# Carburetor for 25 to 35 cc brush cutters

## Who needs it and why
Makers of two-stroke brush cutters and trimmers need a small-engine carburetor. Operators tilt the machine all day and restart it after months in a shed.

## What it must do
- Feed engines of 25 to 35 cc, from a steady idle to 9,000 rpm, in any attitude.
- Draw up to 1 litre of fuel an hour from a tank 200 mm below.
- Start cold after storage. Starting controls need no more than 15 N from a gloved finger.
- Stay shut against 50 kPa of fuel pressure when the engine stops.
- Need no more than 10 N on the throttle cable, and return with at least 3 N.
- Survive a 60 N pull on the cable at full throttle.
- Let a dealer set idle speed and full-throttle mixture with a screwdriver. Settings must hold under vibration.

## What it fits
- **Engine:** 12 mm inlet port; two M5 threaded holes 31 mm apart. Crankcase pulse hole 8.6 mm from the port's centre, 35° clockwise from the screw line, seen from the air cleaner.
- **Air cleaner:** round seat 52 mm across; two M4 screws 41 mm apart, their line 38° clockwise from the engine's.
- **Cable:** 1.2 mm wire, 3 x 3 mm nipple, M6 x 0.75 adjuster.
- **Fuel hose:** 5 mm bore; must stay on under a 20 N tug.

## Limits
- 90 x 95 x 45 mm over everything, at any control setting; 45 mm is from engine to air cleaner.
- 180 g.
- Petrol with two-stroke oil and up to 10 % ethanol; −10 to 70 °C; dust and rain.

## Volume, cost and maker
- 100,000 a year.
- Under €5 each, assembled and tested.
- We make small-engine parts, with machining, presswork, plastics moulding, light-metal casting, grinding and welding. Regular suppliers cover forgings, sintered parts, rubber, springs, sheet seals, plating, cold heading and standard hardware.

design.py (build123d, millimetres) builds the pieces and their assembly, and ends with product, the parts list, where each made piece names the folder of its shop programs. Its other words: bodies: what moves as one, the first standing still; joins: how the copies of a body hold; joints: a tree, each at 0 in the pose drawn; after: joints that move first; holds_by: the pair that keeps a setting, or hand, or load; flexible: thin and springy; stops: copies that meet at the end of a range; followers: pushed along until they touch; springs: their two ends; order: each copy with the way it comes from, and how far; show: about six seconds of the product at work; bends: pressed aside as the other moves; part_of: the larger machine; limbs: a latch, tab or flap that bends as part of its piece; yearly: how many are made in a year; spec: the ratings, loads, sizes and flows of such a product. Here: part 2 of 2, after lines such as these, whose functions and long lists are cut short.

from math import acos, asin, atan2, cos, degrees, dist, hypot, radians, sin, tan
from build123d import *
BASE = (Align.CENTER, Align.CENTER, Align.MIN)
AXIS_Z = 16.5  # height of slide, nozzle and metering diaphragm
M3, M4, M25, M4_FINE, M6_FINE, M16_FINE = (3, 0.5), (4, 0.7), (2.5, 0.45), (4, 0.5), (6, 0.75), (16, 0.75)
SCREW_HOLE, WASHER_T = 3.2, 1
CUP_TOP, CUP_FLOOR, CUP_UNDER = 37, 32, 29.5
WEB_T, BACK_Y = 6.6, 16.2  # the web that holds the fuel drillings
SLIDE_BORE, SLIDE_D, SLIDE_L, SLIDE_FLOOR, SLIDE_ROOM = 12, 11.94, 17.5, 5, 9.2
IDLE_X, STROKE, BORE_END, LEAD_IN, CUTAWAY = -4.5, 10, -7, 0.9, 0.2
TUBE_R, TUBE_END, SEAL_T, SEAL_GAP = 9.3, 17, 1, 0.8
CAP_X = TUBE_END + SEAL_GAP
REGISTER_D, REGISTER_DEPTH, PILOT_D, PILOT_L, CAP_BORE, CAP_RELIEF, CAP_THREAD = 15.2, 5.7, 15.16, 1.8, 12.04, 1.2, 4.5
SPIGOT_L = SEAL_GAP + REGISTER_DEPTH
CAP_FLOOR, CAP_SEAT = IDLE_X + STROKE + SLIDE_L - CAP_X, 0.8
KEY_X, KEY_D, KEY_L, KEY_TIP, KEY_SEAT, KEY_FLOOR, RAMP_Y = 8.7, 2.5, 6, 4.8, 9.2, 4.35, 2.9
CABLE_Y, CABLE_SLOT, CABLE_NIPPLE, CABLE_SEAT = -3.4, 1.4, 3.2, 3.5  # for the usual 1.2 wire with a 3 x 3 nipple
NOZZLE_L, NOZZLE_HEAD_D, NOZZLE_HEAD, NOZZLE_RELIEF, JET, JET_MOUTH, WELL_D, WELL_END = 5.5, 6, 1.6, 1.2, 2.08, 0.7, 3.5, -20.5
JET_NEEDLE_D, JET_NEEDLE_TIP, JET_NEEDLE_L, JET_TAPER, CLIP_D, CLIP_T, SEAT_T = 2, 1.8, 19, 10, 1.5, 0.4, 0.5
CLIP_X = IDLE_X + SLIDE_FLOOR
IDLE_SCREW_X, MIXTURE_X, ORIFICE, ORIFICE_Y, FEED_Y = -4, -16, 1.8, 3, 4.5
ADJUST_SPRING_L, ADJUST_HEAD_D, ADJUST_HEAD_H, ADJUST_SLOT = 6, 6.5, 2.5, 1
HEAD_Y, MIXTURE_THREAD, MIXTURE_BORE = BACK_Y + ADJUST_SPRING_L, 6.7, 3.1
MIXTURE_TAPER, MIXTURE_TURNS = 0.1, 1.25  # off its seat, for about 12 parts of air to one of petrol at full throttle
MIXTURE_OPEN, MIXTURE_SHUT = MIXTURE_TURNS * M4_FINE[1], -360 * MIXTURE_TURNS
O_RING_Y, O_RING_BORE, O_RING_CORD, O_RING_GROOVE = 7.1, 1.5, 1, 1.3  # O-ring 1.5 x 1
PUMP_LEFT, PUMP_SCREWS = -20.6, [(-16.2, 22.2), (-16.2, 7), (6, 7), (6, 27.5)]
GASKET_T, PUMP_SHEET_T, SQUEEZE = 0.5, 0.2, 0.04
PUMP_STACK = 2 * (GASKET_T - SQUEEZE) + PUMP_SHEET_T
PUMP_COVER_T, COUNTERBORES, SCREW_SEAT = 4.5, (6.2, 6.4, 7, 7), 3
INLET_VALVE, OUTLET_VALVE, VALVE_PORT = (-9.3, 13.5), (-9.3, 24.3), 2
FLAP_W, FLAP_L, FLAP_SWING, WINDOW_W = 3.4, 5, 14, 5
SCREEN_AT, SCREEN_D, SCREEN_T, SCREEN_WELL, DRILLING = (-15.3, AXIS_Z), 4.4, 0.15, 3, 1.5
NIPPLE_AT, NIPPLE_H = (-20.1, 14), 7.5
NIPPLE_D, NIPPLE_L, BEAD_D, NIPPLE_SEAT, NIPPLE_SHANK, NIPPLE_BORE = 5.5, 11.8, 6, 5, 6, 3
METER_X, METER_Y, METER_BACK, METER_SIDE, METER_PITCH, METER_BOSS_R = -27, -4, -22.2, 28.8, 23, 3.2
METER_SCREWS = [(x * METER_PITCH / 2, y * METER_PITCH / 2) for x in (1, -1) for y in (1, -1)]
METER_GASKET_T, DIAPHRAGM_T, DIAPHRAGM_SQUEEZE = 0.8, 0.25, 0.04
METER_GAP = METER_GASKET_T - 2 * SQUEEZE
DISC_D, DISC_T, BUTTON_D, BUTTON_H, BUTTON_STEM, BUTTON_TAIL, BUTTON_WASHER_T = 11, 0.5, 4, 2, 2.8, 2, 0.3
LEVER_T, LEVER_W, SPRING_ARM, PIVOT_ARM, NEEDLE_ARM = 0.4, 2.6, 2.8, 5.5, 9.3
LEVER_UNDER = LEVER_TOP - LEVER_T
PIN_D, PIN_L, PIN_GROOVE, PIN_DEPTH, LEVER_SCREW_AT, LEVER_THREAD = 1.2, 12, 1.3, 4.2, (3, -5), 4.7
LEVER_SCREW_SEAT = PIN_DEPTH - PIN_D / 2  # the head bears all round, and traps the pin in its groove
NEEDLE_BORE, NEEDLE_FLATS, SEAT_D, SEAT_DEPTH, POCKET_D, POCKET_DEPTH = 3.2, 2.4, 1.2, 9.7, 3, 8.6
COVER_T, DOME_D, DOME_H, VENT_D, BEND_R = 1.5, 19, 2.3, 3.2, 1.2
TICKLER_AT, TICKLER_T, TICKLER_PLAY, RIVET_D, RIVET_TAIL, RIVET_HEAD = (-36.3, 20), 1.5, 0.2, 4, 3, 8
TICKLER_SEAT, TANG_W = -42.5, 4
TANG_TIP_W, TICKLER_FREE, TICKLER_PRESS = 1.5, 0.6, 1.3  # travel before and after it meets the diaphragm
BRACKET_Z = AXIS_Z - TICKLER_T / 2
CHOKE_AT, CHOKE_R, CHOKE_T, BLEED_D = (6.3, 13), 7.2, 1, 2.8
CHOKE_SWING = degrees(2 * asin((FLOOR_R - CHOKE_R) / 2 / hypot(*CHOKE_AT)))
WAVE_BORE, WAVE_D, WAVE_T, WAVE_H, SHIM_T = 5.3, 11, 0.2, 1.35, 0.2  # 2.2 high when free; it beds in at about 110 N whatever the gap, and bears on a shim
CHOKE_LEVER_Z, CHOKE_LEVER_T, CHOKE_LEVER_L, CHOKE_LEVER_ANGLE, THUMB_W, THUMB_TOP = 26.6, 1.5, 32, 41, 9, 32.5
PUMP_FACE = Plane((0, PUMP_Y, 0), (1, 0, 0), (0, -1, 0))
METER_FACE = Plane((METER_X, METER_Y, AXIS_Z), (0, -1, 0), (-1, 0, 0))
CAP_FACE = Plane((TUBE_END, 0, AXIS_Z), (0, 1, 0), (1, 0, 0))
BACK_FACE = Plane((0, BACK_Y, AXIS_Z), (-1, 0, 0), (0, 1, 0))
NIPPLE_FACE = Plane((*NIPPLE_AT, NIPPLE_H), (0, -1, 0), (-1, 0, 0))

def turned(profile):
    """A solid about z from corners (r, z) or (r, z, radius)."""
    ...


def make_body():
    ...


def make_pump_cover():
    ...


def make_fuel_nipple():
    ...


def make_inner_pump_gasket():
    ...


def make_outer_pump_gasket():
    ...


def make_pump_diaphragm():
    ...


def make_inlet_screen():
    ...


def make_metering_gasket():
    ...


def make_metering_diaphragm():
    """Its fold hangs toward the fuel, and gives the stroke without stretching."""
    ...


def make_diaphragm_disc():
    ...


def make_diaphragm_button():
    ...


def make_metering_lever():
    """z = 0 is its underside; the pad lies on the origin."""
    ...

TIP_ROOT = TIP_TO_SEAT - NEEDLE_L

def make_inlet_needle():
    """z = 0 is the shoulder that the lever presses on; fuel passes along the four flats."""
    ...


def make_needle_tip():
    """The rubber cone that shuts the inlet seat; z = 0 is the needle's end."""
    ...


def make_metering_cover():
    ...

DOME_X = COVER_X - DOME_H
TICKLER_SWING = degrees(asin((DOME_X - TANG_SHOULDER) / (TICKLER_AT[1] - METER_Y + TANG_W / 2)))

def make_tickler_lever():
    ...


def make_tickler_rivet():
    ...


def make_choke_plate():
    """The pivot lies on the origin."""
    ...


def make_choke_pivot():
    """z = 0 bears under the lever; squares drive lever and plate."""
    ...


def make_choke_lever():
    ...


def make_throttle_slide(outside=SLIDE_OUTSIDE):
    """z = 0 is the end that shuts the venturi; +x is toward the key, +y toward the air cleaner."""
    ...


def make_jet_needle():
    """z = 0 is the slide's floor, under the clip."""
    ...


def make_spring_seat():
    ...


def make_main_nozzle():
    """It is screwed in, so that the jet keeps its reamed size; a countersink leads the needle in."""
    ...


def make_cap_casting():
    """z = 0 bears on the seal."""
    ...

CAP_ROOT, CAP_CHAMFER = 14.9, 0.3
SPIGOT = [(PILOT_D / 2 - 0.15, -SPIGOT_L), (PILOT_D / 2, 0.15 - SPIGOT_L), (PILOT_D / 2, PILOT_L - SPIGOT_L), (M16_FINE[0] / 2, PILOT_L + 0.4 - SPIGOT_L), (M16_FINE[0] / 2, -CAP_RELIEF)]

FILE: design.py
CAP_GUIDE = [(CAP_BORE / 2 + CAP_CHAMFER, -SPIGOT_L), (CAP_BORE / 2, CAP_CHAMFER - SPIGOT_L), (CAP_BORE / 2, CAP_FLOOR)]

def make_throttle_cap():
    with BuildPart() as cap:
        add(make_cap_casting())
        add(turned([(0, CAP_FLOOR), *CAP_GUIDE[::-1], *SPIGOT, (CAP_ROOT / 2, -CAP_RELIEF), (CAP_ROOT / 2, 0), (9, 0), (9, -SPIGOT_L - 1), (0, -SPIGOT_L - 1)]), mode=Mode.SUBTRACT)
        Hole(M6_FINE[0] / 2)  # M6 x 0.75 takes the usual cable adjuster
    return cap.part


def ring(bore, outside, thickness):
    with BuildPart() as piece:
        Cylinder(outside / 2, thickness, align=BASE)
        Hole(bore / 2)
    return piece.part


def make_cap_seal():
    return ring(15, 2 * TUBE_R, SEAL_T)


def adjusting_screw(shank):
    with BuildPart() as screw:
        add(turned([(0, ADJUST_HEAD_H), (ADJUST_HEAD_D / 2, ADJUST_HEAD_H, 0.2), (ADJUST_HEAD_D / 2, 0), *shank, (0, shank[-1][1])]))
        with Locations((0, 0, ADJUST_HEAD_H)):
            Box(ADJUST_HEAD_D, ADJUST_SLOT, 2.4, mode=Mode.SUBTRACT)
    return screw.part


IDLE_TIP = RAMP_Y + IDLE_SCREW_X + 0.4 - IDLE_X - HEAD_Y
IDLE_SHANK = [(2, 0), (2, IDLE_TIP + 1.6), (0.4, IDLE_TIP)]
LAND_R, GROOVE_ENDS = MIXTURE_BORE / 2 - 0.05, (O_RING_Y + O_RING_GROOVE / 2, O_RING_Y - O_RING_GROOVE / 2)
MIXTURE_SHANK = [(r, y - HEAD_Y) for r, y in [(2, HEAD_Y), (2, 11.1), (LAND_R, 10.6), (LAND_R, GROOVE_ENDS[0]), *[(O_RING_BORE / 2, y) for y in GROOVE_ENDS], (LAND_R, GROOVE_ENDS[1]),
                                               (LAND_R, 5.8), (1.1, 5.4), *[(ORIFICE / 2 + MIXTURE_TAPER * k, ORIFICE_Y + MIXTURE_OPEN + k) for k in (1.2, -1.2)]]]


def make_idle_screw():
    return adjusting_screw(IDLE_SHANK)


def make_mixture_screw():
    return adjusting_screw(MIXTURE_SHANK)


# Springs: wire, outside, active coils, free length, fitted length
THROTTLE_SPRING_X = CLIP_X + CLIP_T + SEAT_T
SPRINGS = {
    "throttle": (0.6, 8.8, 9, 43, CAP_X + CAP_FLOOR + CAP_SEAT - THROTTLE_SPRING_X),
    "tickler": (0.7, 6, 6, 13, DOME_X - TICKLER_SEAT),
    "metering": (0.2, 2.6, 8, 7.6, POCKET_DEPTH + LEVER_UNDER),
    "adjusting": (0.6, 5.6, 3, 8.5, ADJUST_SPRING_L),
}


def spring(name):
    wire, outside, _, _, fitted = SPRINGS[name]
    return ring(outside - 2 * wire, outside, fitted)


def make_throttle_spring():
    return spring("throttle")


def make_tickler_spring():
    return spring("tickler")


def make_metering_spring():
    return spring("metering")


def make_adjusting_spring():
    return spring("adjusting")


def make_pan_screw(d, length, head_d=5.6, head_h=2.4):
    with BuildPart() as screw:
        add(turned([(0, -length), (0.38 * d, -length), (d / 2, 0.12 * d - length), (d / 2, 0), (head_d / 2, 0), (head_d / 2, head_h, 0.55 * head_h), (0, head_h)]))
        for plane in (Plane.XZ, Plane.YZ):  # cross recess
            with BuildSketch(plane):
                Polygon((-0.4, 0.5), (0.4, 0.5), (0.6 * d, head_h), (-0.6 * d, head_h), align=None)
            extrude(amount=0.13 * d, both=True, mode=Mode.SUBTRACT)
        with Locations((0, 0, head_h)):
            Box(head_d, 0.26 * d, 1.2, mode=Mode.SUBTRACT)
    return screw.part


def make_spring_washer():
    with BuildPart() as washer:
        add(ring(3.1, 5.6, WASHER_T))
        with Locations(Location((2.8, 0, WASHER_T / 2), (30, 0, 0))):
            Box(2.8, 0.2, 4, mode=Mode.SUBTRACT)
    return washer.part


def make_dowel(d, length):
    return turned([(0, 0), (0.4 * d, 0), (d / 2, 0.1 * d), (d / 2, length - 0.1 * d), (0.4 * d, length), (0, length)])


def make_wave_washer():
    wave = (WAVE_H - WAVE_T) / 2
    rims = [Edge.make_spline([(d / 2 * cos(a), d / 2 * sin(a), wave + wave * cos(3 * a)) for a in map(radians, range(0, 360, 10))], periodic=True) for d in (WAVE_BORE, WAVE_D)]
    with BuildPart() as washer:
        extrude(Face.make_surface_from_curves(*rims), amount=WAVE_T, dir=(0, 0, 1))
    return washer.part


def make_e_clip():
    with BuildPart() as clip:
        add(ring(CLIP_D, 4, CLIP_T))
        Box(4, 1.25, 1, align=(Align.MAX, Align.CENTER, Align.MIN), mode=Mode.SUBTRACT)
    return clip.part


def make_o_ring():
    with BuildPart() as seal:
        Torus((O_RING_BORE + O_RING_CORD) / 2, O_RING_CORD / 2)
    return seal.part


def pump(z, at=(0, 0), turn=0):
    return PUMP_FACE.location * Location((*at, z), (0, 0, turn))


def meter(z, at=(0, 0), turn=0):
    return METER_FACE.location * Location((*at, z), (0, 0, turn))


def throttle(x):
    return CAP_FACE.location * Pos(0, 0, x - TUBE_END)


def back(x, y):
    return BACK_FACE.location * Pos(-x, 0, y - BACK_Y)


def choke(z, turn=CHOKE_LEVER_ANGLE):
    return Location((*CHOKE_AT, z), (0, 0, turn))


if __name__ == "__main__":
    pump_screw, meter_screw, washer, adjusting_spring = make_pan_screw(3, 10), make_pan_screw(3, 8), make_spring_washer(), make_adjusting_spring()
    cover_z, disc_z, seat_z = METER_GAP + DIAPHRAGM_T, METER_GAP - DISC_T, PUMP_STACK + SCREW_SEAT
    assembly = Compound(children=[
        Location() * make_body(),  # Body-1
        pump(-SCREEN_T, SCREEN_AT) * make_inlet_screen(),  # Inlet screen-1
        pump(-SQUEEZE) * make_inner_pump_gasket(),  # Inner pump gasket-1
        pump(GASKET_T - SQUEEZE) * make_pump_diaphragm(),  # Pump diaphragm-1
        pump(GASKET_T - SQUEEZE + PUMP_SHEET_T) * make_outer_pump_gasket(),  # Outer pump gasket-1
        pump(PUMP_STACK) * make_pump_cover(),  # Pump cover-1

        pump(PUMP_STACK) * NIPPLE_FACE.location * make_fuel_nipple(),  # Fuel nipple-1
        *[pump(seat_z, at) * washer for at in PUMP_SCREWS],  # Spring washer
        *[pump(seat_z + WASHER_T, at, turn) * pump_screw for at, turn in zip(PUMP_SCREWS, (0, 90, 50, 105))],  # Pump screw
        meter(-POCKET_DEPTH, (SPRING_ARM, 0)) * make_metering_spring(),  # Metering spring-1
        meter(LEVER_UNDER) * make_metering_lever(),  # Metering lever-1
        meter(LEVER_UNDER, (NEEDLE_ARM, 0)) * make_inlet_needle(),  # Inlet needle-1
        meter(LEVER_UNDER + TIP_ROOT, (NEEDLE_ARM, 0)) * make_needle_tip(),  # Needle tip-1
        meter(-PIN_DEPTH, (PIVOT_ARM, PIN_L / 2)) * Rot(90, 0, 0) * make_dowel(PIN_D, PIN_L),  # Lever pin-1
        meter(-LEVER_SCREW_SEAT, LEVER_SCREW_AT) * make_pan_screw(2.5, 4, 5.7, 1.5),  # Lever screw-1
        meter(-SQUEEZE) * make_metering_gasket(),  # Metering gasket-1
        meter(METER_GAP) * make_metering_diaphragm(),  # Metering diaphragm-1
        meter(disc_z) * make_diaphragm_disc(),  # Diaphragm disc-1
        meter(disc_z) * make_diaphragm_button(),  # Diaphragm button-1
        meter(cover_z - DIAPHRAGM_SQUEEZE) * ring(2.2, 5, BUTTON_WASHER_T),  # Diaphragm washer-1
        meter(cover_z) * make_metering_cover(),  # Metering cover-1
        *[meter(cover_z + COVER_T, at) * washer for at in METER_SCREWS],  # Spring washer
        *[meter(cover_z + COVER_T + WASHER_T, at) * meter_screw for at in METER_SCREWS],  # Metering screw
        Pos(0, 0, BRACKET_Z) * make_tickler_lever(),  # Tickler lever-1
        Pos(*TICKLER_AT, BRACKET_Z) * make_tickler_rivet(),  # Tickler rivet-1
        meter(METER_X - DOME_X) * make_tickler_spring(),  # Tickler spring-1
        throttle(BORE_END) * make_main_nozzle(),  # Main nozzle-1
        back(KEY_X, KEY_TIP) * make_dowel(KEY_D, KEY_L),  # Key pin-1
        throttle(IDLE_X) * make_throttle_slide(),  # Throttle slide-1
        throttle(CLIP_X) * make_jet_needle(),  # Jet needle-1
        throttle(CLIP_X) * make_e_clip(),  # Needle clip-1
        throttle(CLIP_X + CLIP_T) * make_spring_seat(),  # Spring seat-1
        throttle(THROTTLE_SPRING_X) * make_throttle_spring(),  # Throttle spring-1
        throttle(CAP_X - (SEAL_T + SEAL_GAP) / 2) * make_cap_seal(),  # Cap seal-1
        throttle(CAP_X) * Rot(0, 0, -15) * make_throttle_cap(),  # Throttle cap-1
        back(IDLE_SCREW_X, HEAD_Y) * make_idle_screw(),  # Idle screw-1
        back(MIXTURE_X, HEAD_Y) * make_mixture_screw(),  # Mixture screw-1
        back(MIXTURE_X, O_RING_Y) * make_o_ring(),  # O-ring-1
        *[back(x, BACK_Y) * adjusting_spring for x in (IDLE_SCREW_X, MIXTURE_X)],  # Adjusting spring
        choke(CUP_FLOOR, 0) * make_choke_plate(),  # Choke plate-1
        choke(CHOKE_LEVER_Z) * make_choke_pivot(),  # Choke pivot-1
        choke(CHOKE_LEVER_Z) * make_choke_lever(),  # Choke lever-1
        choke(CHOKE_LEVER_Z + CHOKE_LEVER_T) * make_wave_washer(),  # Wave washer-1
        choke(CHOKE_LEVER_Z + CHOKE_LEVER_T + WAVE_H) * ring(5, 10, SHIM_T),  # Choke shim-1
    ])


def made(name, material, finish, **more):
    return {name: {"folder": name.lower().replace(" ", "_"), "material": material, "finish": finish, **more}}


def on(face, x, y, z):
    return list(face.from_local_coords((x, y, z)))


def thread(size, start, end, male=True):
    return {"male": male, "d": size[0], "pitch": size[1], "from": start, "to": end}


def stack(*names, way, travel=15):
    return [{"put": name if isinstance(name, list) else [name], "from": way, "travel": travel} for name in names]


def copies(name, first, last):
    return [f"{name}-{k}" for k in range(first, last + 1)]


def flap(name, valve, axis):
    (x, y), r = valve, FLAP_W / 2 + 0.02
    root = y - FLAP_L + 0.1
    return {"name": name, "of": "Pump diaphragm-1", "box": [[x - r, root, -1], [x + r, y + r, 1]],
            "at": on(PUMP_FACE, x, root, PUMP_STACK / 2), "axis": axis, "range": [0, FLAP_SWING], "holds_by": "load"}


LEFT, RIGHT, FRONT, REAR, UP, DOWN = [-1, 0, 0], [1, 0, 0], [0, -1, 0], [0, 1, 0], [0, 0, 1], [0, 0, -1]
CAST = "#7c7e86 cast aluminium"
FIBRE = "#1e1c1b card"
FLAPS_OPEN = {"inlet flap": FLAP_SWING, "outlet flap": FLAP_SWING}
product = {
    "name": "Diaphragm carburetor with slide throttle",
    "yearly": 100000,
    "part_of": "two-stroke brush cutter engine",
    "pieces": {
        **made("Body", "aluminium A380", CAST, threads=[
            thread(M4_FINE, [BORE_END, 0, AXIS_Z], [BORE_END - NOZZLE_L - 0.8, 0, AXIS_Z], False),
            thread(M16_FINE, on(CAP_FACE, 0, 0, 0), on(CAP_FACE, 0, 0, -CAP_THREAD), False),
            thread(M4_FINE, [IDLE_SCREW_X, BACK_Y, AXIS_Z], [IDLE_SCREW_X, SLIDE_BORE / 2, AXIS_Z], False),
            thread(M4_FINE, [MIXTURE_X, BACK_Y, AXIS_Z], [MIXTURE_X, BACK_Y - MIXTURE_THREAD, AXIS_Z], False)]),
        **made("Pump cover", "aluminium A380", CAST),
        **made("Fuel nipple", "brass C360", "brass"),
        **made("Inner pump gasket", "card", FIBRE),
        **made("Outer pump gasket", "card", FIBRE),
        **made("Pump diaphragm", "fabric", "#a08c5a fabric"),
        **made("Metering gasket", "card", FIBRE),
        **made("Metering diaphragm", "fabric", "black rubber"),  # a polyester knit, coated with nitrile and cured in its form
        **made("Diaphragm disc", "aluminium 5052-H32", "aluminium"),
        **made("Diaphragm button", "aluminium 5052-H32", "aluminium", set=True),
        **made("Metering lever", "stainless steel 304", "stainless steel"),
        **made("Metering spring", "stainless steel 304", "stainless steel"),
        **made("Inlet needle", "brass C360", "brass"),
        **made("Needle tip", "rubber FKM", "black rubber"),
        **made("Metering cover", "mild steel S235", "zinc steel"),
        **made("Tickler lever", "steel DC01", "zinc steel"),
        **made("Tickler rivet", "cold-heading steel C10C", "zinc steel", set=True),
        **made("Tickler spring", "stainless steel 304", "#8f8a74 stainless steel"),
        **made("Main nozzle", "brass C360", "brass", threads=[thread(M4_FINE, [0, 0, -NOZZLE_L], [0, 0, -NOZZLE_RELIEF])]),
        **made("Throttle slide", "zinc", "chrome"),
        **made("Jet needle", "stainless steel 304", "stainless steel"),
        **made("Spring seat", "stainless steel 304", "stainless steel"),
        **made("Throttle spring", "stainless steel 304", "stainless steel"),
        **made("Cap seal", "rubber NBR", "black rubber"),
        **made("Throttle cap", "zinc", "#6f787e zinc", threads=[thread(M16_FINE, [0, 0, PILOT_L - SPIGOT_L], [0, 0, -CAP_RELIEF])]),
        **made("Idle screw", "cold-heading steel C10C", "zinc steel", threads=[thread(M4_FINE, [0, 0, IDLE_TIP + 1.6], [0, 0, -1])]),
        **made("Mixture screw", "brass C360", "brass", threads=[thread(M4_FINE, [0, 0, MIXTURE_SHANK[1][1]], [0, 0, -1])]),
        **made("Adjusting spring", "stainless steel 304", "stainless steel"),
        **made("Choke plate", "steel DC01", "#9aa56a zinc steel"),  # yellow-passivated
        **made("Choke pivot", "brass C260", "brass", set=True),
        **made("Choke lever", "steel DC01", "zinc steel"),
        "Pump screw": {"bought": "ISO7045 M3x10", "finish": "zinc steel"},  # the heads have a slot besides the standard's cross recess
        "Metering screw": {"bought": "ISO7045 M3x8", "finish": "zinc steel"},
        "Lever screw": {"bought": "truss head screw M2.5 x 4, JIS B 1111", "material": "mild steel", "finish": "zinc steel", "grams": 0.35, "threads": [thread(M25, [0, 0, 0], [0, 0, -4])]},
        "Inlet screen": {"bought": "woven wire screen 4.4 x 0.15, 400 mesh (0.04 mm), stainless steel", "material": "stainless steel", "finish": "stainless steel", "grams": 0.01},
        "Spring washer": {"bought": "spring lock washer M3, DIN 7980, square section, 3.1 x 5.6 x 1", "material": "zinc steel", "finish": "zinc steel", "grams": 0.1},
        "Diaphragm washer": {"bought": "ISO7089 M2"},
        "Wave washer": {"bought": "wave spring washer 5.3 x 11 x 0.2, three waves, 2.2 high", "material": "spring steel", "finish": "bright steel", "grams": 0.12, "flexible": True},
        "Choke shim": {"bought": "shim ring 5 x 10 x 0.2, steel, DIN 988", "material": "steel", "finish": "bright steel", "grams": 0.09},
        "Lever pin": {"bought": "ISO2338 1.2x12"},
        "Key pin": {"bought": "ISO2338 2.5x6"},  # pressed in against a gauge in the slide's bore
        "Needle clip": {"bought": "DIN6799 1.5"},
        "O-ring": {"bought": "ORING 1.5x1", "material": "rubber NBR"},
    },
    "bodies": {
        "frame": ["Body-1"],
        "slide": ["Throttle slide-1", "Jet needle-1", "Needle clip-1", "Spring seat-1"],
        "choke": ["Choke plate-1", "Choke pivot-1", "Choke lever-1"],
        "tickler": ["Tickler lever-1"],
        "diaphragm": ["Diaphragm disc-1", "Diaphragm button-1", "Diaphragm washer-1"],
        "lever": ["Metering lever-1"],
        "needle": ["Inlet needle-1", "Needle tip-1"],
        "idle screw": ["Idle screw-1"],
        "mixture screw": ["Mixture screw-1", "O-ring-1"],
    },
    "joins": [["Fuel nipple-1", "Pump cover-1", "press"], ["Key pin-1", "Body-1", "press"],
              ["Tickler rivet-1", "Metering cover-1", "stake"], ["Choke pivot-1", "Choke plate-1", "stake"], ["Diaphragm button-1", "Diaphragm washer-1", "stake"],
              ["Needle clip-1", "Jet needle-1", "snap"], ["Needle tip-1", "Inlet needle-1", "overmould"]],
    "joints": [
        # The idle screw moves the throttle's low end from -0.5, shut, to 1.25; at 0 a gap stays open for idle air
        {"name": "throttle", "type": "slide", "on": "frame", "moves": "slide", "at": [IDLE_X, 0, AXIS_Z], "axis": RIGHT, "range": [0, STROKE]},
        {"name": "choke", "type": "hinge", "on": "frame", "moves": "choke", "at": [*CHOKE_AT, CUP_FLOOR], "axis": UP, "range": [0, CHOKE_SWING], "holds_by": ["Wave washer-1", "Choke lever-1"]},
        {"name": "tickler", "type": "hinge", "on": "frame", "moves": "tickler", "at": [*TICKLER_AT, AXIS_Z], "axis": UP, "range": [0, TICKLER_SWING]},
        {"name": "diaphragm", "type": "slide", "on": "frame", "moves": "diaphragm", "at": on(METER_FACE, 0, 0, METER_GAP), "axis": RIGHT, "range": [0, TICKLER_PRESS]},
        {"name": "metering lever", "type": "hinge", "on": "frame", "moves": "lever", "at": on(METER_FACE, PIVOT_ARM, 0, -PIN_DEPTH), "axis": DOWN, "range": [0, 12]},
        {"name": "inlet needle", "type": "slide", "on": "frame", "moves": "needle", "at": on(METER_FACE, NEEDLE_ARM, 0, -SEAT_DEPTH), "axis": LEFT, "range": [0, 0.75]},
        # Both adjusting screws can be turned right out; the ranges end where the slide is shut and the orifice wide open
        {"name": "idle", "type": "screw", "on": "frame", "moves": "idle screw", "at": [IDLE_SCREW_X, BACK_Y, AXIS_Z], "axis": REAR, "pitch": M4_FINE[1], "range": [-900, 360],
         "after": {"throttle": 2}, "holds_by": ["Adjusting spring-1", "Idle screw-1"]},
        {"name": "mixture", "type": "screw", "on": "frame", "moves": "mixture screw", "at": [MIXTURE_X, BACK_Y, AXIS_Z], "axis": REAR, "pitch": M4_FINE[1],
         "range": [MIXTURE_SHUT, 720], "holds_by": ["Adjusting spring-2", "Mixture screw-1"]},
    ],
    "stops": [
        {"joint": "throttle", "at": 0, "between": ["Throttle slide-1", "Idle screw-1"]},
        {"joint": "throttle", "at": STROKE, "between": ["Throttle slide-1", "Throttle cap-1"]},
        {"joint": "choke", "at": 0, "between": ["Choke plate-1", "Body-1"]},
        {"joint": "choke", "at": CHOKE_SWING, "between": ["Choke plate-1", "Body-1"]},
        {"joint": "mixture", "at": MIXTURE_SHUT, "between": ["Mixture screw-1", "Body-1"]},
        {"joint": "tickler", "at": 0, "between": ["Tickler lever-1", "Metering cover-1"]},
        {"joint": "tickler", "at": TICKLER_SWING, "between": ["Tickler lever-1", "Metering cover-1"]},
    ],
    "followers": [
        {"joint": "diaphragm", "between": ["Diaphragm button-1", "Tickler lever-1"], "toward": -1},  # in running, suction draws it in
        {"joint": "metering lever", "between": ["Metering lever-1", "Diaphragm button-1"], "toward": -1},
        {"joint": "inlet needle", "between": ["Inlet needle-1", "Metering lever-1"], "toward": 1},  # past 5 degrees the fork also lifts it by its head
    ],
    "limbs": [flap("inlet flap", INLET_VALVE, LEFT), flap("outlet flap", OUTLET_VALVE, RIGHT)],
    # The metering diaphragm is clamped at its rim and at the button, and bends between them
    "bends": [["Metering diaphragm-1", name] for name in ("Diaphragm disc-1", "Diaphragm button-1", "Diaphragm washer-1")],
    "springs": [
        {"copy": "Throttle spring-1", "from": ["slide", [THROTTLE_SPRING_X, 0, AXIS_Z]], "to": ["frame", [CAP_X + CAP_FLOOR + CAP_SEAT, 0, AXIS_Z]]},
        {"copy": "Tickler spring-1", "from": ["frame", [DOME_X, METER_Y, AXIS_Z]], "to": ["tickler", [TICKLER_SEAT, METER_Y, AXIS_Z]]},
        {"copy": "Metering spring-1", "from": ["frame", on(METER_FACE, SPRING_ARM, 0, -POCKET_DEPTH)], "to": ["lever", on(METER_FACE, SPRING_ARM, 0, LEVER_UNDER)]},
        {"copy": "Adjusting spring-1", "from": ["frame", [IDLE_SCREW_X, BACK_Y, AXIS_Z]], "to": ["idle screw", [IDLE_SCREW_X, HEAD_Y, AXIS_Z]]},
        {"copy": "Adjusting spring-2", "from": ["frame", [MIXTURE_X, BACK_Y, AXIS_Z]], "to": ["mixture screw", [MIXTURE_X, HEAD_Y, AXIS_Z]]},
    ],
    "order": [
        {"put": ["Body-1"]},
        *stack("Main nozzle-1", way=RIGHT, travel=45),
        *stack("Key pin-1", way=REAR, travel=25),
        {"group": "choke", "steps": [{"put": ["Choke pivot-1"]}, *stack("Choke lever-1", "Wave washer-1", "Choke shim-1", way=UP)]},
        {"put": ["@choke"], "path": [[0, 0, -4.65], [0, 30, 0]]},
        *stack("Choke plate-1", way=UP),
        {"group": "pump cover", "steps": [{"put": ["Pump cover-1"]}, *stack("Fuel nipple-1", way=LEFT)]},
        *stack("Inlet screen-1", "Inner pump gasket-1", "Pump diaphragm-1", "Outer pump gasket-1", "@pump cover", copies("Spring washer", 1, 4), copies("Pump screw", 1, 4), way=FRONT, travel=20),
        {"group": "inlet needle", "steps": [{"put": ["Inlet needle-1"]}, *stack("Needle tip-1", way=RIGHT)]},  # the tip is moulded in place
        {"group": "lever", "steps": [{"put": ["Metering lever-1"]}, *stack("Lever pin-1", way=UP), *stack("@inlet needle", way=FRONT)]},
        {"group": "diaphragm", "steps": [{"put": ["Diaphragm button-1"]}, *stack("Diaphragm disc-1", "Metering diaphragm-1", "Diaphragm washer-1", way=LEFT)]},
        {"group": "tickler", "steps": [{"put": ["Metering cover-1"]}, *stack("Tickler spring-1", "Tickler lever-1", way=LEFT, travel=20), *stack("Tickler rivet-1", way=UP, travel=22)]},
        *stack("Metering spring-1", "@lever", "Lever screw-1", "Metering gasket-1", "@diaphragm", "@tickler", copies("Spring washer", 5, 8), copies("Metering screw", 1, 4), way=LEFT, travel=25),
        {"group": "mixture screw", "steps": [{"put": ["Mixture screw-1"]}, *stack("O-ring-1", way=FRONT)]},
        *stack(copies("Adjusting spring", 1, 2), "Idle screw-1", "@mixture screw", way=REAR, travel=30),
        {"group": "jet needle", "steps": [{"put": ["Jet needle-1"]}, *stack("Needle clip-1", way=REAR)]},
        {"group": "slide", "steps": [{"put": ["Throttle slide-1"]}, *stack("@jet needle", "Spring seat-1", way=RIGHT, travel=35)]},
        *stack("@slide", "Throttle spring-1", "Cap seal-1", "Throttle cap-1", way=RIGHT, travel=45),
    ],
    "spec": {
        "size": [79, 81, 37],
        "grams": 150,
        "mates": [["Body-1", "holes 31"], ["Throttle cap-1", "M6x0.75"]],
        "loads": [{"joint": "throttle", "newtons": 15}, {"joint": "choke", "newtons": 25}, {"joint": "tickler", "newtons": 25},
                  {"on": "Throttle slide-1", "newtons": 60, "way": RIGHT, "at": [IDLE_X + CABLE_SEAT, CABLE_Y, AXIS_Z + 1]}],  # a full grip, on the cable's nipple
        "flows": [
            {"of": "air", "in": [0, 0, CUP_FLOOR - 1], "out": [0, 0, 1], "open": {"throttle": STROKE, "choke": CHOKE_SWING}},
            {"of": "petrol", "bar": 0.4, "in": on(PUMP_FACE, NIPPLE_AT[0] - NIPPLE_L + 1, NIPPLE_AT[1], PUMP_STACK + NIPPLE_H), "out": [BORE_END - 2.5, 0, AXIS_Z],
             "open": {**FLAPS_OPEN, "diaphragm": TICKLER_PRESS, "metering lever": 11.5, "inlet needle": 0.65, "throttle": STROKE}, "shut": {**FLAPS_OPEN, "inlet needle": 0}},
        ],
    },
    "show": [
        {"move": {"tickler": TICKLER_SWING}, "seconds": 0.7}, {"move": {"tickler": 0}, "seconds": 0.5},
        {"move": {"choke": CHOKE_SWING}, "seconds": 1.3},
        {"move": {"throttle": STROKE}, "seconds": 1.3}, {"move": {"throttle": 0}, "seconds": 1},
        {"move": {"choke": 0}, "seconds": 1.2},
    ],
}
